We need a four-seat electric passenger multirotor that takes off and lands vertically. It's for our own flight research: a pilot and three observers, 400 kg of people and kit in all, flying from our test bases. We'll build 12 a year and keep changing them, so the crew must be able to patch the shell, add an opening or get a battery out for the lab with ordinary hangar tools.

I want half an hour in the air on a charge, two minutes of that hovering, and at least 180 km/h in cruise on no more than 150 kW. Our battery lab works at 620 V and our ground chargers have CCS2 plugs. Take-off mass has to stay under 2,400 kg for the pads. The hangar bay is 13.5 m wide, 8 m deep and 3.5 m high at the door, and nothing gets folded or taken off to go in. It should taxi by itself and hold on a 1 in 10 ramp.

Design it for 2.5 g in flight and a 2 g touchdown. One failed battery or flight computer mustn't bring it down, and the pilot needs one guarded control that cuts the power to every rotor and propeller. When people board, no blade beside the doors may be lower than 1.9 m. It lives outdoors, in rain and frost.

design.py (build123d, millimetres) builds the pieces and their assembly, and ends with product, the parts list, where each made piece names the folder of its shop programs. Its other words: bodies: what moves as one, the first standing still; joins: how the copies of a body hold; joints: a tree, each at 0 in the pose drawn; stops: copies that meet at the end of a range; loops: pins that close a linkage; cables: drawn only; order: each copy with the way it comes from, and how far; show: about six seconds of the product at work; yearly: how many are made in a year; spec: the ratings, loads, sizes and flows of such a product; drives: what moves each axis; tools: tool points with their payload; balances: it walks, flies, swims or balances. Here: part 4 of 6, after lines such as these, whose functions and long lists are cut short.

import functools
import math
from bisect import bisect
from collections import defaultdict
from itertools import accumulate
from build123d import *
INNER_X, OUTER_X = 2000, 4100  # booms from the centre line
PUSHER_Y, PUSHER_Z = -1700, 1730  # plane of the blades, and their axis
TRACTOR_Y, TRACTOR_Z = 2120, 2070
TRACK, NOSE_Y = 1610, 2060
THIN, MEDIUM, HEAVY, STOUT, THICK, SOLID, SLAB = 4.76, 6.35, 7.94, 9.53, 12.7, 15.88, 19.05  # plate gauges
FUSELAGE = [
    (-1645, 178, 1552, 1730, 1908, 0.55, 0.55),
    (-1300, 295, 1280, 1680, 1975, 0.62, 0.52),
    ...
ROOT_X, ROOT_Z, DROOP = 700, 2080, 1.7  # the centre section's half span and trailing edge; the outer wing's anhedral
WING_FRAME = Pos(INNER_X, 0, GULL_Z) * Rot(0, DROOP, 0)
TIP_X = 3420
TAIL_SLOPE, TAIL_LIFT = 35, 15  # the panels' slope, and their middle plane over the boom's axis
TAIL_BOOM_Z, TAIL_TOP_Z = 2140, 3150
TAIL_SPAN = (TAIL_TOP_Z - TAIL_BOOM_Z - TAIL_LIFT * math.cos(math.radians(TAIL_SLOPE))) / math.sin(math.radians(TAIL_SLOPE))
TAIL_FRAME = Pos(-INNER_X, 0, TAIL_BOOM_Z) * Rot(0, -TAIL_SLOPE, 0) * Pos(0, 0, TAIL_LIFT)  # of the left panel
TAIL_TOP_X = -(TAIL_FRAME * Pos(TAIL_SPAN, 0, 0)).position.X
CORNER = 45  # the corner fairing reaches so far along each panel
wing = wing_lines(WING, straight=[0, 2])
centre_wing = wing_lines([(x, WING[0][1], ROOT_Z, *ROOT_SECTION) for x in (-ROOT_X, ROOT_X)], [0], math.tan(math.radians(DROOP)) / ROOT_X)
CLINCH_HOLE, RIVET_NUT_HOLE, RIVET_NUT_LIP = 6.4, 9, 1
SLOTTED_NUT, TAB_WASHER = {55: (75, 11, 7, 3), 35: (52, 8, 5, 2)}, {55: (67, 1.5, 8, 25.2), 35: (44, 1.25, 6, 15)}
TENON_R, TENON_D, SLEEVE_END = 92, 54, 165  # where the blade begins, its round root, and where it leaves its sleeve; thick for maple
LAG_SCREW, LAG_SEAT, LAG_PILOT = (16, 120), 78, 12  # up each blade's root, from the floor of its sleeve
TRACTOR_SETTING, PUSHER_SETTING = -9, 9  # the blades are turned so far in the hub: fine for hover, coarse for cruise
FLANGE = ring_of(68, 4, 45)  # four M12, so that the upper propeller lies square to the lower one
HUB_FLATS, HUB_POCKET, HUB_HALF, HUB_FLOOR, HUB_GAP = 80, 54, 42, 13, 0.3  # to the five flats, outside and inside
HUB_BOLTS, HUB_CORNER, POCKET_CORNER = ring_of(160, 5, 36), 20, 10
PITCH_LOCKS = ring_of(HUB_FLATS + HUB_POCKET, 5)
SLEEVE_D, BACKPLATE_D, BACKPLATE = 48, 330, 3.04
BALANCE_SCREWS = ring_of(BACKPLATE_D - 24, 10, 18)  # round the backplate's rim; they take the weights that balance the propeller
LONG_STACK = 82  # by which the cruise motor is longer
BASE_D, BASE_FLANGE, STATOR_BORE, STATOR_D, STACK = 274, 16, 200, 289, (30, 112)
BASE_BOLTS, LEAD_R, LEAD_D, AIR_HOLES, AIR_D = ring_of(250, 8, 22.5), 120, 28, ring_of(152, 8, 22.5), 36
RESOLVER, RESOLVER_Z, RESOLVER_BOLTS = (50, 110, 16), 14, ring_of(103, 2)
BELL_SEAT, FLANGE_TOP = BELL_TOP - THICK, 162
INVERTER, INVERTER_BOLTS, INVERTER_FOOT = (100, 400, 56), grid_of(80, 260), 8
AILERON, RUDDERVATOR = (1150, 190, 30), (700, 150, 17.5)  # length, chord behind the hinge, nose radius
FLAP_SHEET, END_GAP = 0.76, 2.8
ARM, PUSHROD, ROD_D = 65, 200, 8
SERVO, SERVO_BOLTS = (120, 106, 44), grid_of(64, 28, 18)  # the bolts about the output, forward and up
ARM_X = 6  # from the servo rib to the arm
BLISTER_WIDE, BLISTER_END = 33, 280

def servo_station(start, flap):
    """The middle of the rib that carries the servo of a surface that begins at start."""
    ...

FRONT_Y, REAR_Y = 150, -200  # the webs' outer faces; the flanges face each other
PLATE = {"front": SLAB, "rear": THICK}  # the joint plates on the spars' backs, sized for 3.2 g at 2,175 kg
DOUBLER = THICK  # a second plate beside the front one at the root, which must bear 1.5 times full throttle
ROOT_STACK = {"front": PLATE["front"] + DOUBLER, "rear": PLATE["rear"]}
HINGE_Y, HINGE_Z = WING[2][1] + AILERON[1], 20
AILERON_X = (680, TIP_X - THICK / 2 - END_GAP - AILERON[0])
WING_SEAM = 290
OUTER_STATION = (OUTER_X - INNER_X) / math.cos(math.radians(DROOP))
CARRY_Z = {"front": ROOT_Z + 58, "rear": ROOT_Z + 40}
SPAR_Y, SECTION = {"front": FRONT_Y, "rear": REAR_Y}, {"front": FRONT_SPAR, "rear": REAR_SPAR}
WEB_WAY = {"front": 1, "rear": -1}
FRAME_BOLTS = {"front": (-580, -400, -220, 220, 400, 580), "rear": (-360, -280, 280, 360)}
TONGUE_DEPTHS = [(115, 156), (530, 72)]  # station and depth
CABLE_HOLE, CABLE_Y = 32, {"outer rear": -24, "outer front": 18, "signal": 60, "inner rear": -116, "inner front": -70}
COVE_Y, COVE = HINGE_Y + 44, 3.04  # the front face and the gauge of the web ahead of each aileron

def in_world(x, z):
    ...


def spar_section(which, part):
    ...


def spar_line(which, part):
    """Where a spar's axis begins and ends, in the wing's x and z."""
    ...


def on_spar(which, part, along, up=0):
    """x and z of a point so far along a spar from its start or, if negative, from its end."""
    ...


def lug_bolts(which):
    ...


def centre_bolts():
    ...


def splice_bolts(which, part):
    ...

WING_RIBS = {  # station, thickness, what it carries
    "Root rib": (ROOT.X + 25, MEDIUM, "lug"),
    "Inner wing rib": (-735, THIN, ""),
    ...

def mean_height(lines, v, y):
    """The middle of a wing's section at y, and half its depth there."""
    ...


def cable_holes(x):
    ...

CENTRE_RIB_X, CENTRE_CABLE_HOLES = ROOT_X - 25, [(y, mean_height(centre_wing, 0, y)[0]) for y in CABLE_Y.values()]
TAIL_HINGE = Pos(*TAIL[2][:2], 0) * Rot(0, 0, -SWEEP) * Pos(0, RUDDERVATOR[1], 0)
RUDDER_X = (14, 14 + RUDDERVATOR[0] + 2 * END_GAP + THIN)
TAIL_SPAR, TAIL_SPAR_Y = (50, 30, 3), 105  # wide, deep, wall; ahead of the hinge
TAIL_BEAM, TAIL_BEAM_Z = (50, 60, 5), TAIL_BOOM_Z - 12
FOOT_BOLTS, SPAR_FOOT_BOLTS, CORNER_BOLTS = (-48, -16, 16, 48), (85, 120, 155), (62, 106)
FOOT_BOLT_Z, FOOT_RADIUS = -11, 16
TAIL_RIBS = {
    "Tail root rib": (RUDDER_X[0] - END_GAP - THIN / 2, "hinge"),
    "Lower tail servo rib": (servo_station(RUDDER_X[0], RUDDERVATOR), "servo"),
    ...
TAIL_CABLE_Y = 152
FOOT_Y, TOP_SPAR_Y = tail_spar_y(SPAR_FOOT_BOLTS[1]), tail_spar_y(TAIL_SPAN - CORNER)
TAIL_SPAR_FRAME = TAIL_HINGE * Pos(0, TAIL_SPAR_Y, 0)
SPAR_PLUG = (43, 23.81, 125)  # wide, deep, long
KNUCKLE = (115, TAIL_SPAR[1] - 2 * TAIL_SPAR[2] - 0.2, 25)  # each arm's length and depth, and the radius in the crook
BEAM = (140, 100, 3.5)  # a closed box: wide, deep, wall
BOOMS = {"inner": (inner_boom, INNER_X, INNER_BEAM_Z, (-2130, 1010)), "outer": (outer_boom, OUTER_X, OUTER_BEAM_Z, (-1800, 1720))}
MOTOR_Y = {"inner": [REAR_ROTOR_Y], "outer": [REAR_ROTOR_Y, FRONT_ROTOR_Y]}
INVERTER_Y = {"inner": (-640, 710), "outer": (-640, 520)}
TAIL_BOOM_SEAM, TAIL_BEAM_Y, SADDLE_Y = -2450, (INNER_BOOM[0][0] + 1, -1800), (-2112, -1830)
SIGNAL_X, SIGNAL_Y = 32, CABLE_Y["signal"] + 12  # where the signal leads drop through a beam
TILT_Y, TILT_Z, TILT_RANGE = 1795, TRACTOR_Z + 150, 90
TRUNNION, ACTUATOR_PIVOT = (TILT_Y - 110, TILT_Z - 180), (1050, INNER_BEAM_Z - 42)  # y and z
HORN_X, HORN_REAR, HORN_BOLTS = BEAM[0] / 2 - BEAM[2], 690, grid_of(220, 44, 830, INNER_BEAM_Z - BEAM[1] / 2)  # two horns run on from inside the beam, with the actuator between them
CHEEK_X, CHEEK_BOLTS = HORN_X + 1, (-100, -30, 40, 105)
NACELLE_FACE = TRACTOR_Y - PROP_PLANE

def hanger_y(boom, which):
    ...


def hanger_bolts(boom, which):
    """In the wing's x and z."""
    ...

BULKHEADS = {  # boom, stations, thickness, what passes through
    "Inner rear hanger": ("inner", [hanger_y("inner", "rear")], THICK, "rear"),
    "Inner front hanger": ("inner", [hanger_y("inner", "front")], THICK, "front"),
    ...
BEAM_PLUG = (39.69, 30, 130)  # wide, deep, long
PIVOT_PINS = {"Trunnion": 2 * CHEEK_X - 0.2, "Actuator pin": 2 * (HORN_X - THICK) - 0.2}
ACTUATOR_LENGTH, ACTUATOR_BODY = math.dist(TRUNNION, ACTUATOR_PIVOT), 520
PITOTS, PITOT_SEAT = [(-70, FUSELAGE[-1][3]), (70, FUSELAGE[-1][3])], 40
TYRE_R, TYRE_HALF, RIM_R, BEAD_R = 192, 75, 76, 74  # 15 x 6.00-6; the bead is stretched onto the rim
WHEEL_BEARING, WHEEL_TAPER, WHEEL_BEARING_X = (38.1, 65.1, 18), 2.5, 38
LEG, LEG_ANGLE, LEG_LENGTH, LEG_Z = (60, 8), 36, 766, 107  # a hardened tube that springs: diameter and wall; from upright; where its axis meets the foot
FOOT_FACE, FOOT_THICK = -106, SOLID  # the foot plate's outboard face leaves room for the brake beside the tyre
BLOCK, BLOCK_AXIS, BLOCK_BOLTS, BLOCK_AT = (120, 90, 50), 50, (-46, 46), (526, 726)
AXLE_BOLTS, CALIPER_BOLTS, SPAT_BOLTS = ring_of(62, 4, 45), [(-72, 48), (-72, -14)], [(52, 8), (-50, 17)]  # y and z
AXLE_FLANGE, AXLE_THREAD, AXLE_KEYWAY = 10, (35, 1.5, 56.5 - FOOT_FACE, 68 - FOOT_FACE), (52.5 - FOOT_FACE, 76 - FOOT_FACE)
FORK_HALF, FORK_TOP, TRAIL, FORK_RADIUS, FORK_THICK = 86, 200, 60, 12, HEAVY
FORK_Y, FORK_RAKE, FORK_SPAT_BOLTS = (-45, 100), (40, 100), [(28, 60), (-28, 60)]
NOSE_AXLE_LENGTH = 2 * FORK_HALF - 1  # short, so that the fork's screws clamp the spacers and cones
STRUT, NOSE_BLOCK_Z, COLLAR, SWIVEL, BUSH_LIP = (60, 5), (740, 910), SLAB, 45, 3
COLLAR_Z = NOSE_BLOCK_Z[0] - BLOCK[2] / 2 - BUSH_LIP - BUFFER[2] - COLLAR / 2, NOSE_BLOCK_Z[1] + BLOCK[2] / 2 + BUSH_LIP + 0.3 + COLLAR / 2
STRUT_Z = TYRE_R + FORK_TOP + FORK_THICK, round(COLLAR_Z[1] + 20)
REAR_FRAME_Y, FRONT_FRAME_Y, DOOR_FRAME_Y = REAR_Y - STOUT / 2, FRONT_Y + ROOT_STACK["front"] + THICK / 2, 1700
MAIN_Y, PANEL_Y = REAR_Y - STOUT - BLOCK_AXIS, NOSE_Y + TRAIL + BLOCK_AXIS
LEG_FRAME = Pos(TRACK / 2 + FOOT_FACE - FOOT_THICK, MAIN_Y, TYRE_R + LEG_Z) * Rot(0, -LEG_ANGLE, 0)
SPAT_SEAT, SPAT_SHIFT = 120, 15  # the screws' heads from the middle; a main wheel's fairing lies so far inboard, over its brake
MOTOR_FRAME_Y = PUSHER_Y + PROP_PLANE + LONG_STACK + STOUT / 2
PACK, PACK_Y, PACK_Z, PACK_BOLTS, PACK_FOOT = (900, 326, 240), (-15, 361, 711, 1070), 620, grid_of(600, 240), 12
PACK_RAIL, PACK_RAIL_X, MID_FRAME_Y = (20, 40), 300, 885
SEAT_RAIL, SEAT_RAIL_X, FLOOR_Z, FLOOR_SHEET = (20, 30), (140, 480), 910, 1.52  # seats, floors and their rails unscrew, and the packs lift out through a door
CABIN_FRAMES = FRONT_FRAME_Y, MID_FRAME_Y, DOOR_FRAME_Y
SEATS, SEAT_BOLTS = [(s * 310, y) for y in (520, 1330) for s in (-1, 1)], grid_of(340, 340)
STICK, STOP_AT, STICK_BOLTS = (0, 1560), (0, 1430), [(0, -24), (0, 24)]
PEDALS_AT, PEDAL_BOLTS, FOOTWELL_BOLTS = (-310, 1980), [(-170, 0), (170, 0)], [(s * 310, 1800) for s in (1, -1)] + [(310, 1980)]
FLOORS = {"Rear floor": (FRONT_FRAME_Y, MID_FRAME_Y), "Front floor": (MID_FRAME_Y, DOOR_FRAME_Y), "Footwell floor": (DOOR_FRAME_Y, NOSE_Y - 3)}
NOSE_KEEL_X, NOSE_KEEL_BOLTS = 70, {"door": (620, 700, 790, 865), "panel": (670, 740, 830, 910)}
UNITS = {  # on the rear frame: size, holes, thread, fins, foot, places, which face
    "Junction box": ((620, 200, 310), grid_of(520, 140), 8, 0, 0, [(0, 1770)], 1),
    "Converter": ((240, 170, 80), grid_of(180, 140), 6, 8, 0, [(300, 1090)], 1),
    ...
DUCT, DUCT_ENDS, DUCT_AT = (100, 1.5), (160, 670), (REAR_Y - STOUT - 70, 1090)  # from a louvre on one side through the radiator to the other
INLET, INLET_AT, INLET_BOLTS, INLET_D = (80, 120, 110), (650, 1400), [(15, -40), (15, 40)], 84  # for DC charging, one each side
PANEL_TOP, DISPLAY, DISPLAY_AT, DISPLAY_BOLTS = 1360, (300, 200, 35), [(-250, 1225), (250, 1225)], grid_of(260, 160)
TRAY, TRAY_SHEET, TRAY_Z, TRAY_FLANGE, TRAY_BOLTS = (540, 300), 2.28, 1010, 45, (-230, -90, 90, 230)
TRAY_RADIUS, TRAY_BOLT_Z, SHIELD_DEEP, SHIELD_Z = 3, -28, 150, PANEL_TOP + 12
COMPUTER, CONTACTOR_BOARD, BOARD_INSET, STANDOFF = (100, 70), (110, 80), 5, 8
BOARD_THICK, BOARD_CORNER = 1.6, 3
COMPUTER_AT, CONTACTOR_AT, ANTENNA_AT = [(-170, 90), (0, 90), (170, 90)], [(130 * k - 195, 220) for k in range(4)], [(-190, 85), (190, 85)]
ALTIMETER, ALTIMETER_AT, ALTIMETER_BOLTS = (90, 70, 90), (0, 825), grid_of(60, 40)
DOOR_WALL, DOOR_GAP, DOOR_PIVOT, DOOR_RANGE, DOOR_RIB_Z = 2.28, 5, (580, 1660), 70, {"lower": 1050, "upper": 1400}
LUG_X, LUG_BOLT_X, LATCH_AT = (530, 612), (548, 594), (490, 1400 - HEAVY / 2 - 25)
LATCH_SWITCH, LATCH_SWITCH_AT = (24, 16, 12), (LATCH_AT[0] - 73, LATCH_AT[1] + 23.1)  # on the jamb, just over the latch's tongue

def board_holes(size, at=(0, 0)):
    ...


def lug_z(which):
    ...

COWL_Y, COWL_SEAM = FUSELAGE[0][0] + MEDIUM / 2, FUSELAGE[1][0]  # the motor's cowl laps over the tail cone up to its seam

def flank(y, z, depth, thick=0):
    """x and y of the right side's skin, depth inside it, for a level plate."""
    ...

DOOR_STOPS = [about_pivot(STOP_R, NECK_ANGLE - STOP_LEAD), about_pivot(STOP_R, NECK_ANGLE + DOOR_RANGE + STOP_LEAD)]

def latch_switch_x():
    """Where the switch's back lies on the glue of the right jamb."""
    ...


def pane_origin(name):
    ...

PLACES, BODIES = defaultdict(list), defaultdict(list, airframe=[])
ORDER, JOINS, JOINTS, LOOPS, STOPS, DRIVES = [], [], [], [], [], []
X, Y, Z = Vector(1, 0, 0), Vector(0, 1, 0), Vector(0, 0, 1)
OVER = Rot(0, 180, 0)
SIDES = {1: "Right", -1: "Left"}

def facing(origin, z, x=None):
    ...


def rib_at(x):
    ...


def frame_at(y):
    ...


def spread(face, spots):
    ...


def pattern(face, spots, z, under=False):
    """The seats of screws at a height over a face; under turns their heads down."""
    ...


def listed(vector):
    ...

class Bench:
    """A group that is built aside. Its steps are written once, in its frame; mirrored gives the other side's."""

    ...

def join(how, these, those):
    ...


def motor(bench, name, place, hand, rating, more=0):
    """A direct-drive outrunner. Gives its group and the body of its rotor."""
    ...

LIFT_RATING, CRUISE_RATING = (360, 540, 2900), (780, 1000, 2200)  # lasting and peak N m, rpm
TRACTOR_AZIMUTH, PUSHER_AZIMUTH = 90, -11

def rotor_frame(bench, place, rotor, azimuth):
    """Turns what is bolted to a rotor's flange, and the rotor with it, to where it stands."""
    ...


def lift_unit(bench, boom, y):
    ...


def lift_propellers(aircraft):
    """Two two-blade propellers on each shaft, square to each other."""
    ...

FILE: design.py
def five_blades(bench, place, rotor, hand, pusher=False):
    hub, middle = bench.aside("", place * Pos(0, 0, FLANGE_TOP + BACKPLATE), rotor), Pos(0, 0, HUB_HALF)
    hub.steps = bench.steps
    rim = hub.aside("backplate")
    plate = rim.put("Backplate", Pos(0, 0, -BACKPLATE / 2))
    rim.put("Clinch nut M5", pattern(Pos(), BALANCE_SCREWS, -BACKPLATE, True), -Z, 3, press=plate)
    rim.drive_in("Button screw M5x8", pattern(Pos(), BALANCE_SCREWS, 0), 9)
    hub.fit(rim, Z, 60)
    hub.put("Inner hub half", Pos(), Z, 60, own="y")
    hub.screws(12, 35, pattern(Pos(), FLANGE, HUB_FLOOR))
    setting = (PUSHER_SETTING if pusher else TRACTOR_SETTING) * (-hand if hub.mirrored else hand)
    for k in range(5):
        blade = hub.aside(f"blade {k + 1}", middle * Rot(0, 0, 72 * k))
        sleeve = blade.put("Blade sleeve", Rot(0, 90, 0))
        blade.put("Anticlockwise blade" if hand > 0 else "Clockwise blade", Rot(180 * pusher + setting, 0, 0), X, SLEEVE_END - TENON_R + 2, own="y", glue=sleeve)
        blade.drive_in("Lag screw", [facing((LAG_SEAT, 0, 0), -X)], LAG_SCREW[1] + 35)
        hub.fit(blade, Z, 50)
    hub.put("Outer hub half", Pos(0, 0, 2 * HUB_HALF) * Rot(180, 0, 0), Z, 50, own="y")
    hub.screws(10, 70, pattern(Pos(), HUB_BOLTS, 2 * HUB_HALF))
    hub.drive_in("Set screw M8x16", pattern(Pos(), PITCH_LOCKS, HUB_HALF + SLEEVE_D / 2 + 16), 20)
    hub.put("Hub cap" if pusher else "Spinner", Pos(0, 0, 2 * HUB_HALF * pusher), Z, 100, own="y")
    hub.drive_in("Screw M12x35", [Pos(0, 0, 2 * HUB_HALF + 22)], 75 if pusher else 225)


def tilt_nacelle(bench, beam):
    """The front motor swings up for hover, pushed by a ball screw that lies between two horns. Gives the bulkhead on these."""
    pivot = lambda x, y=TILT_Y, z=TILT_Z: facing((x, y, z), X, Y)
    tilt = bench.joint("tilt", pivot(0), (0, TILT_RANGE))
    line = Vector(0, *TRUNNION) - Vector(0, *ACTUATOR_PIVOT)
    along = facing((0, *ACTUATOR_PIVOT), line, X)
    body = bench.joint("actuator", pivot(0, *ACTUATOR_PIVOT), (-2, 7))
    rod = bench.joint("actuator rod", along * Pos(0, 0, ACTUATOR_BODY), (0, 285), body, "slide")
    bench.loop(rod, tilt, pivot(0, *TRUNNION))
    fork, (station,) = bench.aside("horns"), BULKHEADS["Tilt bulkhead"][1]
    plate = fork.put("Tilt bulkhead", frame_at(station), own="z")
    horns = fork.put("Tilt horn", [pivot(way * (HORN_X - THICK / 2)) for way in (1, -1)], Y, station - HORN_REAR + 10, own="z", glue=plate)
    bench.fit(fork, Y, BOOMS["inner"][3][1] - HORN_REAR + 5)
    join("glue", horns, beam)
    actuator = bench.aside("actuator", body=body)
    DRIVES.append({"joint": tilt, "by": actuator.unit(("Tilt actuator", "Tilt actuator rod"), along, Z, 0, rod), "rated": 900, "peak": 1400, "speed": 15, "brake": True})
    actuator.put("Actuator pin", pivot(-PIVOT_PINS["Actuator pin"] / 2, *ACTUATOR_PIVOT), X, 125, body="airframe")
    bench.fit(actuator, Y, 800)
    for way in (1, -1):
        bench.screws(10, 16, [facing((way * BEAM[0] / 2, y, z), X * way) for y, z in HORN_BOLTS])
        bench.screws(10, 30, [facing((way * HORN_X, *ACTUATOR_PIVOT), X * way)])
    bench.put("Trunnion", pivot(-PIVOT_PINS["Trunnion"] / 2, *TRUNNION), X, 100, body=tilt)

    pod, face = bench.aside("nacelle", body=tilt), facing((0, NACELLE_FACE, TRACTOR_Z), Y, -X)
    bulkhead = pod.put("Nacelle bulkhead", facing((0, NACELLE_FACE - THICK / 2, TRACTOR_Z), -Y, X))
    for way in (1, -1):
        cheek = pod.put("Tilt cheek", pivot(way * (CHEEK_X + THICK / 2)), -Y, 10, own="z")
        pod.drive_in("Countersunk screw M8x30", pattern(face, [(-way * (CHEEK_X + THICK / 2), z) for z in CHEEK_BOLTS], 0), 32)
        pod.put("Tilt bush", facing((way * (CHEEK_X + THICK), TILT_Y, TILT_Z), X * way), X * way, 14, press=cheek)
    unit, rotor = motor(bench.aside("", body=tilt), "propeller", face, -1, LIFT_RATING)
    pod.fit(unit, Y, 10)
    pod.screws(10, 30, pattern(face, BASE_BOLTS, -THICK, True))
    bench.fit(pod, Y, 150)
    for way in (1, -1):
        bench.drive_in("Shoulder screw 16x16", [facing((way * HORN_X, TILT_Y, TILT_Z), X * way)], 36)
        bench.screws(10, 30, [facing((way * (CHEEK_X + THICK), *TRUNNION), X * way)], tilt)
    upper = bench.put("Nacelle skin", Pos(), Z, 200, body=tilt, glue=bulkhead)
    bench.put("Nacelle skin", Pos(0, 0, 2 * TRACTOR_Z) * OVER, -Z, 200, body=tilt, glue=[bulkhead, upper])
    five_blades(bench, rotor_frame(bench, face, rotor, TRACTOR_AZIMUTH), rotor, -bench.side)
    return {station: plate}


def build_boom(boom, side):
    """Gives the group, and what the tail boom's lower skin is bonded to once the tail is on."""
    _, x, top, (start, end) = BOOMS[boom]
    bench, plates = Bench(f"{boom} boom", Pos(x, 0, 0), side), {}
    beam = bench.put(f"{boom.title()} boom beam", Pos(0, 0, top))
    stations = sorted((y, name, duty) for name, (of, ys, _, duty) in BULKHEADS.items() if of == boom for y in ys)
    for y, name, duty in stations:
        if duty in ("beam", *SPAR_Y):
            plates[y] = bench.put(name, frame_at(y), Y, end - y + 10, own="z", glue=beam)
    if boom == "inner":
        stinger = bench.aside("tail beam")
        tube = stinger.put("Tail beam", Pos(0, 0, TAIL_BEAM_Z))
        stinger.put("Beam plug", Pos(0, FOOT_Y, TAIL_BOOM_Z + FOOT_BOLT_Z), -Y, FOOT_Y - TAIL_BEAM_Y[0] + BEAM_PLUG[2], glue=tube)
        stinger.put("Tail saddle", [Pos(0, 0, top) * frame_at(y) for y in SADDLE_Y], Y, 330, glue=[tube, beam])
        bench.fit(stinger, -Y, 340)
        for way in (X, -X):
            bench.screws(8, 20, [facing(way * BEAM[0] / 2 + (0, y, top - BEAM[1] / 2), way) for y in SADDLE_Y])
        for y, name, duty in stations[::-1]:
            if duty in ("tube", "end"):
                plates[y] = bench.put(name, frame_at(y), -Y, y - TAIL_BEAM_Y[0] + 10, glue=tube)
    for y in INVERTER_Y[boom]:
        under = Pos(0, y, top - BEAM[1]) * OVER
        bench.put("Rivet nut M6", pattern(under, INVERTER_BOLTS, 0), -Z, 16, press=beam)
        bench.put("Inverter", under * Pos(0, 0, RIVET_NUT_LIP), -Z, 90)
        bench.drive_in("Screw M6x20", pattern(under, INVERTER_BOLTS, RIVET_NUT_LIP + INVERTER_FOOT), 70)
    for y in MOTOR_Y[boom]:
        lift_unit(bench, boom, y)
    within = lambda y0, y1: [plate for y, plate in plates.items() if y0 - 1 < y < y1 + 1]
    covers, waiting = [], []
    if boom == "inner":
        plates.update(tilt_nacelle(bench, beam))
        seam = hanger_y("inner", "rear")
        for bay, upper, lower, limit in (("front", seam, seam, TILT_Y), ("rear", TAIL_BOOM_SEAM, start, seam)):
            covers.append(bench.put(f"Inner boom {bay} upper skin", Pos(), Z, 320, glue=within(upper, limit)))
            bench.skin(f"Inner boom {bay} lower skin", -Z, 220, [*within(lower, limit), covers[-1]])
        waiting = [bench.put("tail boom upper skin", Pos(), Z, 100, glue=within(-9999, TAIL_BOOM_SEAM)), *within(-9999, TAIL_BOOM_SEAM)]
    else:
        lower = bench.skin("Outer boom lower skin", -Z, 130, within(start, end))
        caps = [bench.put(f"Outer boom {name} cap", Pos(), Z, 80, glue=lower) for name in ("tail", "nose")]
        covers.append(bench.put("Outer boom upper skin", Pos(), Z, 300, glue=[*within(start, end), *caps, lower]))
    bench.put(f"{boom} pylon front", Pos(), Z, 200, glue=covers[0])
    bench.put(f"{boom} pylon rear", Pos(), Z, 200, glue=covers)
    return bench, waiting


SERVO_RATING, SERVO_SPEED = (50, 100), 60


def control_surface(bench, name, kind, hinge, size, limit, rib):
    """A surface with its servo and pushrod; hinge lies at its middle. Gives what is done once the hinge rod is in."""
    length, side_of = size[0], lambda x: hinge * rib_at(x)
    flap = bench.joint(name, side_of(0), (-limit, limit))
    surface = bench.aside(name, hinge, flap)
    skin = surface.put(f"{kind} lower skin")
    ribs = surface.put(f"{kind} rib", [rib_at(x) for x in ((length - MEDIUM) / 2, (MEDIUM - length) / 2, -MEDIUM)], Z, 40, own="z", glue=skin)
    surface.put(f"{kind} horn", rib_at(0), -Z, 45, own="z", glue=ribs[-1])
    for way, end in zip((1, -1), ribs):
        surface.put("Hinge bush", facing((way * length / 2, 0, 0), X * way), X * way, 8, press=end)
    surface.put(f"{kind} upper skin", Pos(), Z, 40, glue=[skin, *ribs])
    bench.fit(surface, hinge.y_axis.direction * -1, 60)

    seat, out = side_of(-MEDIUM / 2 - ARM_X - THIN) * Pos(PUSHROD, 0), hinge.x_axis.direction
    arm = bench.joint(f"{name} servo", seat, (-limit, limit))
    DRIVES.append({"joint": flap, "by": bench.unit(("Servo", "Servo output"), seat, -out, 20, arm, own="y"), "rated": SERVO_RATING[0], "peak": SERVO_RATING[1], "speed": SERVO_SPEED})
    bench.screws(5, 16, pattern(seat, SERVO_BOLTS, THIN))
    bench.put("Servo arm", side_of(0) * Pos(PUSHROD, 0), [out * 8, hinge.z_axis.direction * -70], own="z", body=arm)
    bench.drive_in("Washer M8", [side_of(MEDIUM / 2) * Pos(PUSHROD, 0)], 3, arm)
    bench.screws(8, 16, [side_of(MEDIUM / 2 + 1.6) * Pos(PUSHROD, 0)], arm)
    pins = [side_of(MEDIUM / 2) * Pos(y, -ARM) for y in (0, PUSHROD)]
    rod = bench.joint(f"{name} pushrod", pins[1] * Pos(0, 0, 4), (-limit, limit), arm)
    bench.put("Pushrod", pins[0] * Pos(0, 0, 4), hinge.z_axis.direction * -1, 30, own="z", body=rod)
    for pin, body in zip(pins, (flap, arm)):
        bench.drive_in("Shoulder screw 8x8", [pin], 18, body)
    bench.loop(rod, flap, pins[0] * Pos(0, 0, 4))
    over_rod = hinge * Pos(BLISTER_WIDE / 2 - MEDIUM / 2 - ARM_X, 0, 0)
    if kind == "Ruddervator":
        bench.put("Horn fairing", over_rod, hinge.z_axis.direction * -1, 70, body=flap, glue=skin)
    return lambda: bench.put("Servo blister", over_rod, hinge.z_axis.direction * -1, 65, glue=rib)


AILERON_ROD = AILERON_X[0] - END_GAP - THIN, TIP_X + THICK / 2
RUDDER_ROD = RUDDER_X[0] - END_GAP - THIN, RUDDER_X[1] + RUDDERVATOR[0] + END_GAP + THIN


def spar_place(which, part):
    a, b = spar_line(which, part)
    return facing((a.X, SPAR_Y[which], a.Z), (b - a).cross(Y) * -WEB_WAY[which], b - a)


def spar_bolts(bench, which, part, bolts, *plates):
    """Through a spar's web and the plates on its back."""
    (size, spots), way = bolts, WEB_WAY[which]
    bench.bolts(size, spar_section(which, part)[2] + sum(plates), [facing((x, SPAR_Y[which] + way * sum(plates), z), Y * way) for x, z in spots])


def build_wing(side):
    """Gives the group, and what each upper skin is bonded to. Skins, nose strips and coves make a closed box."""
    bench, ribs, bonded = Bench("wing", WING_FRAME, side), {}, {}
    bays = {"outer": [n for n, (x, *_) in WING_RIBS.items() if x >= WING_SEAM], "inner": [n for n, (x, *_) in WING_RIBS.items() if x <= WING_SEAM]}
    for part, names in bays.items():
        lower = bench.put(f"{part} wing lower skin", Pos(), -Z, 100, glue=list(ribs.values())[:1])
        for name in names[:: 1 if part == "outer" else -1]:
            if name not in ribs:
                (x, thick, _), (a, b) = WING_RIBS[name], spar_line("front", "inner")
                ribs[name] = bench.put(name, rib_at(x), *((a - b, 150) if name == "Kink rib" else (Z, 100)), own="z", glue=lower)
                if cable_holes(x):
                    bench.put("Grommet", pattern(rib_at(x), cable_holes(x), thick / 2), X, 16, press=ribs[name])
        bonded[part] = [lower, bench.put(f"{part} nose strip", Pos(), Z, 60, glue=lower), *(ribs[n] for n in names)]
        for which, way in WEB_WAY.items():
            a, b = spar_line(which, part)
            bench.put(f"{part.title()} {which} spar", spar_place(which, part), a - b, (b - a).length, own="z", glue=[ribs[n] for n in names if a.X < WING_RIBS[n][0] < b.X + THICK / 2])
            if part == "outer":
                bench.put(f"{which.title()} splice", frame_at(SPAR_Y[which] + way * PLATE[which] / 2), a - b, 450, own="z")
            spar_bolts(bench, which, part, splice_bolts(which, part), PLATE[which])
    for bay in ("Inner", "Outer"):
        bonded["outer"].append(bench.put(f"{bay} cove", frame_at(COVE_Y - COVE / 2), Z, 100, own="z", glue=bonded["outer"][0]))
    blisters = [control_surface(bench, f"{bay.lower()} aileron", "Aileron", Pos(x + AILERON[0] / 2, HINGE_Y, HINGE_Z), AILERON, 20, ribs[f"{bay} aileron servo rib"]) for bay, x in zip(("Inner", "Outer"), AILERON_X)]
    bench.put("Aileron hinge rod", facing((AILERON_ROD[0], HINGE_Y, HINGE_Z), X), X, AILERON_ROD[1] - AILERON_ROD[0] + 5, glue=[ribs[n] for n, (*_, duty) in WING_RIBS.items() if duty == "hinge"])
    for blister in blisters:
        blister()
    under = bench.put("winglet lower skin", Pos(), -Z, 60, glue=ribs["Tip rib"])
    cap = bench.put("winglet cap", Pos(), Z, 40, glue=under)
    bench.put("winglet upper skin", Pos(), Z, 60, glue=[ribs["Tip rib"], cap, under])
    return bench, bonded


def build_tail():
    bridge = Bench("Tail")
    spar = bridge.put("Top spar", Pos(0, TOP_SPAR_Y, TAIL_TOP_Z))
    top_ribs = [bridge.put("Tail head rib", Pos(0, 0, TAIL_TOP_Z) * rib_at(x), X * (1 if x > 0 else -1), TAIL_TOP_X - abs(x), glue=spar) for x in (0, CORNER - TAIL_TOP_X, TAIL_TOP_X - CORNER)]
    for side, top_rib in zip(SIDES, top_ribs[:0:-1]):
        corner, panel = Bench("corner", side=side, master=-1), Bench("tail", TAIL_FRAME, side, master=-1)
        corner.steps, top_of = bridge.steps, TAIL_SPAR[1] / 2
        knuckle = corner.put("Corner knuckle", Pos(-TAIL_TOP_X, 0, TAIL_TOP_Z) * frame_at(TOP_SPAR_Y), -X, KNUCKLE[0], own="z", glue=spar)
        corner.screws(5, 12, [Pos(s - TAIL_TOP_X, TOP_SPAR_Y, TAIL_TOP_Z + top_of) for s in CORNER_BOLTS])

        bend = Pos(-TAIL_TOP_X, 0, TAIL_TOP_Z) * Rot(0, -TAIL_SLOPE / 2, 0)
        fairing = corner.put("Lower corner fairing", bend, -Z, 50, glue=top_rib)

        lower, along = panel.put("tail lower skin"), TAIL_HINGE.x_axis.direction
        ribs = {name: panel.put(name, TAIL_HINGE * rib_at(x), Z, 50, own="z", glue=lower) for name, (x, _) in TAIL_RIBS.items()}
        tube = panel.put("Tail spar", TAIL_SPAR_FRAME, along, TAIL_SPAN, own="z", glue=[*ribs.values(), knuckle])
        panel.put("Spar plug", TAIL_SPAR_FRAME, -along, SPAR_PLUG[2] + 5, own="z", glue=tube)
        panel.put("Tail foot", TAIL_FRAME.inverse() * Pos(-INNER_X, FOOT_Y, TAIL_BOOM_Z), -X, 170, own="y")
        panel.screws(8, 40, [Pos(s, FOOT_Y, top_of) for s in SPAR_FOOT_BOLTS])
        blisters = [control_surface(panel, f"{bay.lower()} ruddervator", "Ruddervator", TAIL_HINGE * Pos(x + RUDDERVATOR[0] / 2, 0, 0), RUDDERVATOR, 25, ribs[f"{bay} tail servo rib"]) for bay, x in zip(("Lower", "Upper"), RUDDER_X)]
        panel.put("Ruddervator hinge rod", TAIL_HINGE * facing((RUDDER_ROD[0], 0, 0), X), along, RUDDER_ROD[1] - RUDDER_ROD[0] + 5, glue=[ribs[n] for n, (_, duty) in TAIL_RIBS.items() if duty != "servo"])
        for blister in blisters:
            blister()
        head = panel.put("Tail head rib", rib_at(TAIL_SPAN - CORNER), along, 45, own="z", glue=lower)
        corner.fit(panel, TAIL_FRAME.x_axis.direction * -1, KNUCKLE[0])
        panel.steps = bridge.steps
        panel.screws(5, 12, [Pos(TAIL_SPAN - s, TOP_SPAR_Y, top_of) for s in CORNER_BOLTS])
        panel.skin("tail upper skin", Z, 60, [*ribs.values(), head, lower])
        corner.put("Upper corner fairing", bend, bend.z_axis.direction, 50, glue=[head, top_rib])
        join("glue", fairing, head)
    upper = bridge.put("Tail top skin", Pos(), Z, 50, glue=top_ribs)
    bridge.put("Tail top skin", Pos(0, 0, 2 * TAIL_TOP_Z) * OVER, -Z, 50, glue=[*top_ribs, upper])
    return bridge


def wheel(bench, place, name, on=None):
    """Gives the group of a wheel on its two taper bearings, and their cones."""
    body = bench.joint("wheel", place, on=on)
    group = bench.aside("wheel", place, body)
    rim, cones = group.put(name), []
    group.put("Tyre", Pos(), Z, 135, press=rim)
    for way in (1, -1):
        cup, cone = group.unit(("Wheel bearing cup", "Wheel bearing cone"), facing((0, 0, way * WHEEL_BEARING_X), Z * way), Z * way, 45, on or bench.body)
        join("press", cup, rim)
        cones.append(cone)
        if way > 0:
            group.put("Cone spacer", Pos(0, 0, -WHEEL_BEARING_X), -Z, 140, body=on or bench.body)
    return group, cones


def spats(bench, place, names, nose):
    for name, way, (y, z) in zip(names, (Y, -Y), FORK_SPAT_BOLTS if nose else SPAT_BOLTS):
        bench.put(name, place, way, 220)
        for out in (1, -1) if nose else (-1,):
            bench.screws(5, 35 if nose else 20, [place * facing((out * SPAT_SEAT, y, z), X * out)])

def main_gear(aircraft, side):
    bench, hub = Bench("main gear", side=side), facing((TRACK / 2, MAIN_Y, TYRE_R), X, Y)
    bench.steps = aircraft.steps
    for at in BLOCK_AT:
        bench.put("Leg block", LEG_FRAME * Pos(0, 0, at), -Y, 10)
        bench.screws(12, 35, [LEG_FRAME * facing((x, BLOCK_AXIS + STOUT, at), Y) for x in BLOCK_BOLTS])
    leg = bench.aside("leg")
    tube = leg.put("Leg", LEG_FRAME, own="y")
    leg.put("Foot plate", hub * Pos(0, 0, FOOT_FACE - FOOT_THICK / 2), X, 10, own="z", weld=tube)
    leg.put("Main axle", hub * Pos(0, 0, FOOT_FACE), X, 10)
    leg.screws(8, 25, pattern(hub, AXLE_BOLTS, FOOT_FACE + AXLE_FLANGE))
    leg.fit(wheel(bench, hub, "Main wheel")[0], X, 170)
    outside = hub * Pos(0, 0, WHEEL_BEARING_X + WHEEL_BEARING[2])
    leg.put("Axle tab washer", outside, X, 15)
    leg.put("Axle nut", outside * Pos(0, 0, TAB_WASHER[AXLE_THREAD[0]][1]), X, 15)
    leg.put("brake caliper", hub, -Y, 60)
    leg.drive_in("Button screw M8x25", pattern(hub, CALIPER_BOLTS, FOOT_FACE - FOOT_THICK, True), 26)
    bench.fit(leg, LEG_FRAME.z_axis.direction * -1, LEG_LENGTH - BLOCK_AT[0] + 30)
    bench.bolts(12, BLOCK[0], [LEG_FRAME * facing((BLOCK[0] / 2, 0, BLOCK_AT[1]), X)], False)
    spats(bench, Pos(TRACK / 2 - SPAT_SHIFT, MAIN_Y, TYRE_R), ("spat front", "spat rear"), False)


def build_panel():
    """The nose bulkhead with the displays, the avionics and the nose gear."""
    bench, aft, front = Bench("Nose"), frame_at(PANEL_Y), facing((0, PANEL_Y + MEDIUM, 0), Y, -X)
    panel = bench.put("Panel", frame_at(PANEL_Y + MEDIUM / 2))
    for name, face, way, places, spots in (("Display", aft, -Y, DISPLAY_AT, DISPLAY_BOLTS), ("Radar altimeter", front, Y, [ALTIMETER_AT], ALTIMETER_BOLTS)):
        bench.put(name, spread(face, places), way, 10)
        bench.screws(5, 16, [seat for place in spread(face, places) for seat in pattern(place, spots, -MEDIUM, True)])
    shelf = bench.aside("avionics", Pos(0, PANEL_Y + MEDIUM, TRAY_Z))
    tray = shelf.put("Avionics tray")
    for name, size, places in (("Flight computer", COMPUTER, COMPUTER_AT), ("Contactor board", CONTACTOR_BOARD, CONTACTOR_AT)):
        spots = [spot for at in places for spot in board_holes(size, at)]
        shelf.put("Standoff", pattern(Pos(), spots, -TRAY_SHEET), -Z, 12, press=tray)
        shelf.put(name, pattern(Pos(), places, STANDOFF - TRAY_SHEET), Z, 10)
        shelf.screws(3, 6, pattern(Pos(), spots, STANDOFF - TRAY_SHEET + BOARD_THICK))
    shield = bench.aside("shield", Pos(0, PANEL_Y, SHIELD_Z) * Rot(0, 0, 180))
    shield.put("Glare shield")
    shield.put("GNSS antenna", spread(Pos(), ANTENNA_AT), Z, 10)
    shield.screws(6, 12, pattern(Pos(), ANTENNA_AT, -TRAY_SHEET, True))
    for group, face, way, z in ((shelf, front, Y, TRAY_Z), (shield, aft, -Y, SHIELD_Z)):
        bench.fit(group, way, 10)
        bench.screws(5, 8, pattern(face, [(x, z + TRAY_BOLT_Z) for x in TRAY_BOLTS], TRAY_SHEET))

    axis, hub = Pos(0, NOSE_Y + TRAIL, 0), Pos(0, NOSE_Y, TYRE_R)
    for z, way in zip(NOSE_BLOCK_Z, (-Z, Z)):
        block = bench.put("Strut block", axis * Pos(0, 0, z), -Y, 10)
        bench.screws(12, 30, pattern(front, [(x, z) for x in BLOCK_BOLTS], 0))
        bench.put("Strut bush", axis * facing(Z * z + way * BLOCK[2] / 2, way), way, 55, press=block)
    swivel = bench.joint("swivel", axis * Pos(0, 0, NOSE_BLOCK_Z[0]), (-SWIVEL, SWIVEL))
    gear = bench.aside("gear", body=swivel)
    fork = gear.put("Nose fork", hub)
    strut = gear.put("Nose strut", axis, Z, 10, weld=fork)
    rolling, cones = wheel(bench, hub * rib_at(0), "Nose wheel", swivel)
    rolling.put("Nose axle", Pos(0, 0, -NOSE_AXLE_LENGTH / 2), Z, 145, body=swivel)
    for way in (Z, -Z):
        rolling.put("Axle spacer", facing(way * (WHEEL_BEARING_X + WHEEL_BEARING[2]), way), way, 32, body=swivel)
    gear.fit(rolling, -Z, 230)
    for way in (X, -X):
        gear.screws(12, 30, [hub * facing(way * (FORK_HALF + FORK_THICK), way)])
    spats(gear, hub, ("Nose spat front", "Nose spat rear"), True)
    for on, z in zip((gear, bench), COLLAR_Z):
        if on is bench:
            gear.put("Strut buffer", axis * Pos(0, 0, COLLAR_Z[0] + COLLAR / 2), Z, STRUT_Z[1] - COLLAR_Z[0])
            bench.fit(gear, -Z, STRUT_Z[1] - COLLAR_Z[0])
        collar = on.put("Strut collar", axis * Pos(0, 0, z), Z, STRUT_Z[1] - z + 12, body=swivel)
        on.put("Dowel 10x100", axis * facing((-50, 0, z), X), X, 112, body=swivel, press=[collar, strut])
    STOPS.extend({"joint": swivel, "at": at, "between": [collar, panel]} for at in (-SWIVEL, SWIVEL))
    return bench, panel


def hang_door(aircraft, side):
    """Hangs a door with its latch, whose tongue lies behind the cabin's skin."""
    bench, latch = Bench("door", side=side), facing((flank(*LATCH_AT, DOOR_WALL)[0], *LATCH_AT), X, Y)
    bench.steps, dowels = aircraft.steps, []
    for which in DOOR_RIB_Z:
        lug = bench.put("Door lug", Pos(0, 0, lug_z(which)), -Y, 10, own="z")
        bench.screws(6, 25, [facing((x, DOOR_FRAME_Y + THICK / 2, lug_z(which)), Y) for x in LUG_BOLT_X])
        dowels = bench.put("Dowel 8x20", pattern(Pos(), DOOR_STOPS, lug_z(which) - THICK / 2), Z, 15, press=lug)
    turn = f"{bench.name} latch".lower()
    swing = bench.joint("", Pos(*DOOR_PIVOT, DOOR_RIB_Z["upper"]), (0, DOOR_RANGE), after={turn: 90}, holds_by="hand")
    leaf = bench.aside("leaf", body=swing)
    skin = leaf.put("door")
    leaf.put("door window", Pos(pane_origin("window")), -X, 20, glue=skin)
    ribs = [leaf.put(f"{which.title()} door rib", Pos(0, 0, z), -X, 20, own="z", glue=skin) for which, z in DOOR_RIB_Z.items()]
    bench.joint("latch", latch, (0, 90), swing, holds_by="hand")
    case, handle = leaf.stand("Latch case", latch * Rot(0, 0, 45), "y"), leaf.stand("Latch handle", latch, "y", turn)
    leaf.step([case, handle], -X, 25)
    join("glue", case, ribs[-1])
    bench.fit(leaf, Z, 12)
    hinges = [Pos(*DOOR_PIVOT, lug_z(which) + THICK / 2) for which in DOOR_RIB_Z]
    bench.drive_in("Washer M8", [hinge * Pos(0, 0, HEAVY) for hinge in hinges], 3)
    bench.drive_in("Shoulder screw 8x10", hinges, 20)
    STOPS.extend({"joint": swing, "at": at, "between": [ribs[-1], dowel]} for at, dowel in zip((0, DOOR_RANGE), dowels))
    STOPS.extend({"joint": turn, "at": at, "between": [handle, case]} for at in (0, 90))


def build_fuselage(aircraft):
    """Frames on rails, with all that they carry. Gives the frames and spines by name."""
    parts = {"rear": aircraft.put("Rear frame", frame_at(REAR_FRAME_Y))}
    rails = aircraft.put("Pack rail", [Pos(x, 0, PACK_Z) for x in (PACK_RAIL_X, -PACK_RAIL_X)], Y, 12, weld=parts["rear"])
    for name, y in zip(("front", "mid", "door"), CABIN_FRAMES):
        parts[name] = aircraft.put(f"{name.title()} frame", frame_at(y), Y, DOOR_FRAME_Y - y + 15, weld=rails)
    for name, way, ends in (("Centre keel", -Z, ("rear", "front")), ("Cabin keel", -Z, ("front", "mid", "door")), ("Cabin spine", Z, ("door",)), ("Tail cone keel", -Y, ("rear",))):
        parts[name] = aircraft.put(name, rib_at(0), way, 40, weld=[parts[end] for end in ends])
    parts["motor"] = aircraft.put("Motor frame", frame_at(MOTOR_FRAME_Y), -Y, 10, weld=parts["Tail cone keel"])
    parts["Tail cone spine"] = aircraft.put("Tail cone spine", rib_at(0), Y, 10, weld=parts["motor"])
    for side in SIDES:
        main_gear(aircraft, side)
    aircraft.put("Battery pack", [Pos(0, y, PACK_Z) for y in PACK_Y], Z, 300)
    aircraft.drive_in("Screw M8x30", [seat for y in PACK_Y for seat in pattern(Pos(0, y, PACK_Z), PACK_BOLTS, PACK_FOOT)], PACK[2] + 20)
    for name, (_, spots, size, _, foot, places, way) in UNITS.items():
        face = facing((0, REAR_FRAME_Y + way * STOUT / 2, 0), Y * way, X * -way)
        parts[name] = aircraft.put(name, spread(face, places), Y * way, 10)
        seats = [seat for place in spread(face, places) for seat in pattern(place, spots, foot or -STOUT, not foot)]
        aircraft.drive_in(f"Screw M{size}x{16 if foot else 25 if size == 8 else 20}", seats, 70 if foot else 26)
    for side in SIDES:
        aircraft.put("Cooling duct", facing((side * DUCT_ENDS[0], *DUCT_AT), X * side), X * side, 35, glue=parts["Cooling unit"])
        inlet = facing((side * INLET_AT[0], REAR_Y, INLET_AT[1]), Y, X * side)
        aircraft.put("Charge inlet", inlet, Y, 10)
        aircraft.screws(6, 20, pattern(inlet, INLET_BOLTS, -STOUT, True))
    aircraft.put("Nose keel", [rib_at(side * NOSE_KEEL_X) for side in SIDES], Y, 10)
    aircraft.screws(8, 30, [facing((side * NOSE_KEEL_X, DOOR_FRAME_Y - THICK / 2, z), -Y) for side in SIDES for z in NOSE_KEEL_BOLTS["door"]])
    rails = [Pos(side * x, 0, FLOOR_Z) for x in SEAT_RAIL_X for side in SIDES]
    aircraft.put("Seat rail", rails, Z, 35)
    aircraft.screws(6, 45, [rail * Pos(0, y, 0) for rail in rails for y in CABIN_FRAMES])
    for name, (start, end) in FLOORS.items():
        floor = aircraft.aside(name.lower(), Pos(0, 0, FLOOR_Z))
        floor.put(name, Pos(0, 0, FLOOR_SHEET / 2))
        for column, at in (("Sidestick", STICK), ("Stop button", STOP_AT)):
            if start < at[1] < end:
                floor.put(column, Pos(*at, FLOOR_SHEET), Z, 10)
                floor.screws(6, 12, pattern(Pos(*at), STICK_BOLTS, 0, True))
        aircraft.fit(floor, Z, 15) if len(floor.steps) > 1 else aircraft.step(floor.steps[0]["put"], Z, 15)
    deck = Pos(0, 0, FLOOR_Z + FLOOR_SHEET)
    aircraft.put("Seat", spread(deck, SEATS), Z, 10)
    aircraft.put("Pedals", deck * Pos(*PEDALS_AT), Z, 10)
    for side in SIDES:
        aircraft.drive_in("Screw M8x30", [seat for at in SEATS if at[0] * side > 0 for seat in pattern(deck * Pos(*at), SEAT_BOLTS, 6)], 31, then=X * side * 800)
    aircraft.screws(8, 30, pattern(deck * Pos(*PEDALS_AT), PEDAL_BOLTS, 6))
    aircraft.screws(8, 20, [seat for at in FOOTWELL_BOLTS for seat in pattern(deck * Pos(*at), PEDAL_BOLTS, 0)])
    group, parts["panel"] = build_panel()
    aircraft.fit(group, Y, 180)
    aircraft.screws(8, 25, [facing((side * NOSE_KEEL_X, PANEL_Y + MEDIUM, z), Y) for side in SIDES for z in NOSE_KEEL_BOLTS["panel"]])
    for side in SIDES:
        hang_door(aircraft, side)
    return parts


def build_aircraft():
    aircraft = Bench("Aircraft")
    parts = build_fuselage(aircraft)
    face = facing((0, MOTOR_FRAME_Y - STOUT / 2, PUSHER_Z), -Y, Z)
    unit, pusher = motor(Bench("Pusher"), "", face, -1, CRUISE_RATING, LONG_STACK)
    aircraft.fit(unit, -Y, 10)
    aircraft.screws(10, 25, pattern(face, BASE_BOLTS, -STOUT, True))

    centre, (root, kink) = Bench("Centre wing"), (Vector(*in_world(*on_spar("front", "inner", s))) for s in (0, TONGUE_DEPTHS[-1][0] + 20))
    centre.put("Carry through", frame_at(FRONT_Y + PLATE["front"] / 2))
    centre.put("Carry through doubler", frame_at(FRONT_Y + PLATE["front"] + DOUBLER / 2), Y, 10)
    ribs = []
    for x in (0, CENTRE_RIB_X, -CENTRE_RIB_X):
        way = math.copysign(1, x)
        ribs.append(centre.put("Centre rib", rib_at(x), [X * (way * ROOT_X - x), Vector(way * (kink - root).X, 0, (kink - root).Y)]))
        if x:
            centre.put("Grommet", pattern(rib_at(x), CENTRE_CABLE_HOLES, MEDIUM / 2), X, 16, press=ribs[-1])
    for which, way in WEB_WAY.items():
        centre.put(f"Centre {which} spar", facing((0, SPAR_Y[which], CARRY_Z[which]), Z * -way, X), X, 2 * ROOT_X, glue=ribs)
    for side in SIDES:
        stub = Bench("stub", WING_FRAME, side)
        stub.steps = centre.steps
        stub.put("Rear root lug", frame_at(REAR_Y - PLATE["rear"] / 2), WING_FRAME.inverse().x_axis.direction, 270, own="z")
        spar_bolts(stub, "rear", "centre", centre_bolts(), PLATE["rear"])
    lower = centre.put("Centre wing lower skin", Pos(), -Z, 100, glue=ribs)
    strip = centre.put("Centre nose strip", Pos(), Z, 60, glue=lower)
    aircraft.fit(centre, Z, 140)
    for which, plates in (("front", ROOT_STACK["front"] + THICK), ("rear", STOUT)):
        way = WEB_WAY[which]
        aircraft.bolts(12, plates + SECTION[which][2], [facing((x, SPAR_Y[which] + way * plates, CARRY_Z[which]), Y * way) for x in FRAME_BOLTS[which]])

    named = lambda *names: [parts[name] for name in names]
    for side in SIDES:
        shell = Bench("shell", side=side)
        shell.steps = aircraft.steps
        cone = shell.skin("tail cone skin", [Y * -110, X * 800], 0, named("rear", "motor", "Tail cone keel", "Tail cone spine"))
        cowl = shell.put("cowl", Pos(), X, 320, glue=cone)
        middle = shell.put("centre skin", Pos(), X, 800, glue=[cone, *named("rear", "front", "Centre keel")])
        shell.put("leg fairing", Pos(), LEG_FRAME.x_axis.direction * -1, 60, glue=[cone, middle])
        side_wall = shell.aside("side wall")
        cabin = side_wall.put("cabin skin", glue=[middle, *named("front", "mid", "door", "Cabin keel", "Cabin spine")])
        jamb = side_wall.put("door jamb", Pos(), -X, 20, glue=cabin)
        side_wall.put("Latch switch", facing((latch_switch_x(), *LATCH_SWITCH_AT), -X, Y), -X, 20, glue=jamb)
        shell.fit(side_wall, X, 800)
        for end, skins_under in (("rear", [cone, middle]), ("front", [middle, cabin])):
            shell.put(f"{end} root fillet", Pos(), X - Z / 3, 90, glue=[*skins_under, lower])
        shell.put("door seal", Pos(), X, 20, glue=[cabin, jamb])
        nose = shell.put("nose skin", Pos(), X, 700, glue=[cabin, *(parts[k] for k in ("door", "panel", "cap", "screen") if k in parts)])
        if side > 0:
            parts["cowl"] = aircraft.put("Cowl ring", frame_at(COWL_Y), -Y, 90, glue=cowl)
            parts["cap"] = aircraft.put("Nose cap", Pos(), -X, 180, glue=nose)
            parts["screen"] = aircraft.put("Windscreen", Pos(pane_origin("windscreen")), [X * -260, Z * 16, X * -440], glue=nose)
        else:
            join("glue", cowl, parts["cowl"])
    aircraft.put("Pitot probe", [facing((x, FUSELAGE[-1][0] + PITOT_SEAT, z), Y) for x, z in PITOTS], Y, 50, glue=parts["cap"])

    tail_booms = []
    for side in SIDES:
        half, upper = build_wing(side)
        aircraft.fit(half, half.way(spar_line("front", "inner")[1] - spar_line("front", "inner")[0]), TONGUE_DEPTHS[-1][0] + 10)
        half.steps = aircraft.steps
        for which in SPAR_Y:
            spar_bolts(half, which, "inner", lug_bolts(which), ROOT_STACK[which])
        for boom in BOOMS:
            group, waiting = build_boom(boom, side)
            aircraft.fit(group, -Z, 150)
            for which in SPAR_Y:
                spar_bolts(half, which, "outer", (12, hanger_bolts(boom, which)), THICK, PLATE[which] * (boom == "inner"))
            if waiting:
                group.steps = aircraft.steps
                tail_booms.append((group, waiting))
        for part, bonded in upper.items():
            half.skin(f"{part} wing upper skin", Z, 120, bonded)
    aircraft.skin("Centre wing upper skin", Z, 130, [*ribs, lower, strip])
    aircraft.fit(build_tail(), Z, 120)
    for boom, waiting in tail_booms:
        boom.screws(10, 60, [facing((TAIL_BEAM[0] / 2, FOOT_Y + y, TAIL_BOOM_Z + FOOT_BOLT_Z), X) for y in FOOT_BOLTS])
        boom.put("Tail boom lower skin", Pos(), -Z, 130, glue=waiting)
        boom.put("Tail boom cap", Pos(), -Y, 10, glue=waiting[-1])
    five_blades(aircraft, rotor_frame(aircraft, face * Pos(0, 0, LONG_STACK), pusher, PUSHER_AZIMUTH), pusher, 1, True)
    lift_propellers(aircraft)
    ORDER.extend(aircraft.steps)


build_aircraft()


def copies(name, piece):
    return [place * piece for place in PLACES[name]]


# ---------------------------------------------------------------- wiring
# 620 V, 4 x 300 A lasting and 450 A for 30 s (hover takes 635 kW, 256 A a pack): each pack feeds a bus of its own in the junction box through its own
#   contactor (2 x 70 mm2), and its monitor has a lead beside them; cross-links feed the bus of a lost pack from its neighbours. One fused feeder (2 x 35 mm2,
#   270 A peak) runs from the box to each of the ten inverters, through a hole of its own in every rib; three phases run on to each motor, and its resolver's
#   pairs run back. Two DC inlets (2 x 70 mm2, 200 A) charge the packs through contactors in the box, which also has the service disconnect.
# 28 V, 107 A: the converter and the buffer battery each feed a bus of the box's breakers. Cables with 28 V and CAN run from the box to each inverter and its
#   fans, to the aileron servos (8 A, in a chain), the cooling unit (22 A), the brake unit (10 A), displays, sidestick, pedals and sensors, and on from the
#   inverters to the tilt actuator (12 A, with its brake and encoder) and the ruddervator servos (8 A). Each flight computer has its own feed (0.3 A) and CAN bus.
# Each pack's contactor (0.25 A) has a board of its own, with a feed from both 28 V buses and its own contact of the stop button in the coil's feed. Two of the
#   three computers hold it in, so no single fault drops more than one pack. The brakes are hydraulic, a channel and a hose to each wheel.
CABLES = []
PACK_LEAD, FEEDER, PHASES, SIGNAL, PAIRS = (16, "orange rubber"), (24, "orange rubber"), (26, "orange rubber"), (7, "black rubber"), (5, "grey rubber")
THIN_LEAD, BATTERY_LEAD, HOSE, BRAKE_HOSE = (3.5, "black rubber"), (12, "red rubber"), (16, "blue rubber"), (6, "black rubber")
BOX_X, BOX_TOP, BOX_FLOOR, BOX_Z = 310, 1870, 1670, UNITS["Junction box"][5][0][1]
FEEDER_DROP, SIGNAL_DROP = BEAM[1] + 42, BEAM[1] + 30  # under a beam's top


def cable(kind, bench, corners, end=None):
    """Runs straight between its corners and rounds each. end is a moving body, with the place and heading of the cable's end on it."""
    (d, finish), points = kind, [bench.point(Pos(corner)) for corner in corners]
    points = points[:1] + [b for a, b in zip(points, points[1:]) if (b - a).length > 1]
    ways = [(b - a).normalized() for a, b in zip(points, points[1:])]
    through = [(points[0], ways[0])]
    for corner, a, b in zip(points[1:], ways, ways[1:]):
        half, radius = math.radians(a.get_angle(b)) / 2, 3.4 * d
        reach, middle = max(radius * math.tan(half), d), [(corner + (b - a).normalized() * radius * (1 / math.cos(half) - 1), a + b)] if half > 0.3 else []
        through += [(corner - a * reach, a), *middle, (corner + b * reach, b)] * (half > 0.002)
    through.append((points[-1], ways[-1]))
    through = [["airframe", listed(p), listed(way.normalized())] for (p, way), (q, _) in zip(through, through[1:] + through[:1]) if (p - q).length > 1]
    CABLES.append({"d": d, "finish": finish, "through": through + [[end[0], listed(bench.point(Pos(end[1]))), listed(bench.way(end[2]))]] if end else through})


def wing_way(y, start, station, beside=(0, 0)):
    """From the junction box up into the wing, and out through the ribs' holes to a station."""
    stations = [x for x in (WING_RIBS["Inner wing rib"][0], WING_RIBS["Kink rib"][0], -110, *(x for x, *_ in WING_RIBS.values() if x > 0)) if x < station - 100] + [station]
    level = mean_height(centre_wing, 0, y)[0]
    corners = [Vector(start, y, BOX_TOP), Vector(start, y, level), Vector(ROOT_X, y, level), *((WING_FRAME * Pos(x, y, mean_height(wing, x, y)[0])).position for x in stations)]
    return [corner + (0, beside[0], beside[1] * (k > 0)) for k, corner in enumerate(corners)]


def wire_boom(boom, side, slots):
    _, x, top, _ = BOOMS[boom]
    bench, on_boom, station = Bench("wiring", side=side), Bench("wiring", Pos(x, 0, 0), side), 0 if boom == "inner" else OUTER_STATION
    low, high, half = top - FEEDER_DROP, top - SIGNAL_DROP, INVERTER[1] / 2
    for end, way, y in zip(("rear", "front"), (-1, 1), INVERTER_Y[boom]):
        at = CABLE_Y[f"{boom} {end}"]
        *out, last = wing_way(at, 250, station)
        cable(FEEDER, bench, [*out, (x, at, last.Z), (x, at, low), (x, y - way * half, low)])
        start, beside = slots.pop()
        *out, last = wing_way(CABLE_Y["signal"], start, station, beside)
        down = x + way * SIGNAL_X
        cable(SIGNAL, bench, [*out, (down, SIGNAL_Y, last.Z), (down, SIGNAL_Y, high), (down, y - way * half, high)])
        motor_y, face = next((m for m in MOTOR_Y[boom] if m * way > 0), None), y + way * half
        if motor_y:
            lead = motor_y - way * LEAD_R
            cable(PHASES, on_boom, [(0, face, low), (0, lead, low), (0, lead, top + STOUT + STACK[0] - 10)])
            cable(PAIRS, on_boom, [(SIGNAL_X, face, high), (SIGNAL_X, lead, high), (0, motor_y, high), (0, motor_y, top - 10), (0, motor_y + way * 47, top + STOUT + RESOLVER_Z)])
    if boom == "outer":
        return
    name, face, over = f"{SIDES[side]} inner boom".lower(), INVERTER_Y[boom][1] + half, TRACTOR_Z + LEAD_R
    round_horn = [(10, face, low), (10, 1030, low), (88, 1170, low + 12), (92, 1290, 2110), (82, 1410, over + 1), (0, 1530, over + 2), (0, 1700, over + 2)]
    cable(PHASES, on_boom, round_horn, (f"{name} tilt", (0, NACELLE_FACE + STACK[0] - 10, over), Y))
    beside = [(u + 16 * (u > 0), v, w + 16 * (u == 0)) for u, v, w in round_horn]
    cable(PAIRS, on_boom, beside, (f"{name} tilt", (0, NACELLE_FACE + RESOLVER_Z, TRACTOR_Z + 47), Y))
    under = facing((0, *ACTUATOR_PIVOT), Vector(0, *TRUNNION) - Vector(0, *ACTUATOR_PIVOT), X) * Pos(0, 31, 120)
    cable(SIGNAL, on_boom, [(-SIGNAL_X, face, high), (-SIGNAL_X, 1020, high), (0, 1095, high), (0, 1123, high)], (f"{name} actuator", under.position, under.y_axis.direction * -1))
    left, hinge = Bench("wiring", side=side, master=-1), lambda *spot: (TAIL_FRAME * TAIL_HINGE * Pos(spot)).position
    for start, way in zip(RUDDER_X, (1, -1)):
        case, x, z, y = servo_station(start, RUDDERVATOR) - THIN / 2 - SERVO[0], 44 - INNER_X, TAIL_BOOM_Z - 8 + 4 * way, FOOT_Y + 95 + 4 * way
        cable(SIGNAL, left, [*((SIGNAL_X - INNER_X, at, high + 4 * way) for at in (INVERTER_Y[boom][0] - half, -2150)), (x, -2380, z), (x, y, z), (x - 2, y, TAIL_BOOM_Z + 66), *(hinge(at, TAIL_CABLE_Y, 5 * way) for at in (-30, case - 130)), *(hinge(at, PUSHROD + 20, 5 * way) for at in (case - 40, case))])


def wire_ailerons(side, start, beside):
    y, front = CABLE_Y["signal"], HINGE_Y + PUSHROD + SERVO[1] - 24
    at = lambda x, y, z=None: (WING_FRAME * Pos(x, y, mean_height(wing, x, y)[0] if z is None else z)).position
    inner, outer = (servo_station(x, AILERON) - SERVO[0] / 2 for x in AILERON_X)
    plug = lambda x: [at(x, y, HINGE_Z), at(x, front, HINGE_Z)]
    cable(SIGNAL, Bench("wiring", side=side), wing_way(y, start, inner - 150, beside) + plug(inner - 40))
    ribs = [at(x, y + beside[0]) + Z * beside[1] for x, *_ in WING_RIBS.values() if inner < x < outer]
    cable(SIGNAL, Bench("wiring", side=side), [at(inner - 20, front, HINGE_Z + 8), at(inner - 20, y, HINGE_Z + 8), at(inner + 35, y + beside[0]) + Z * beside[1], *ribs, at(outer - 150, y), *plug(outer)])
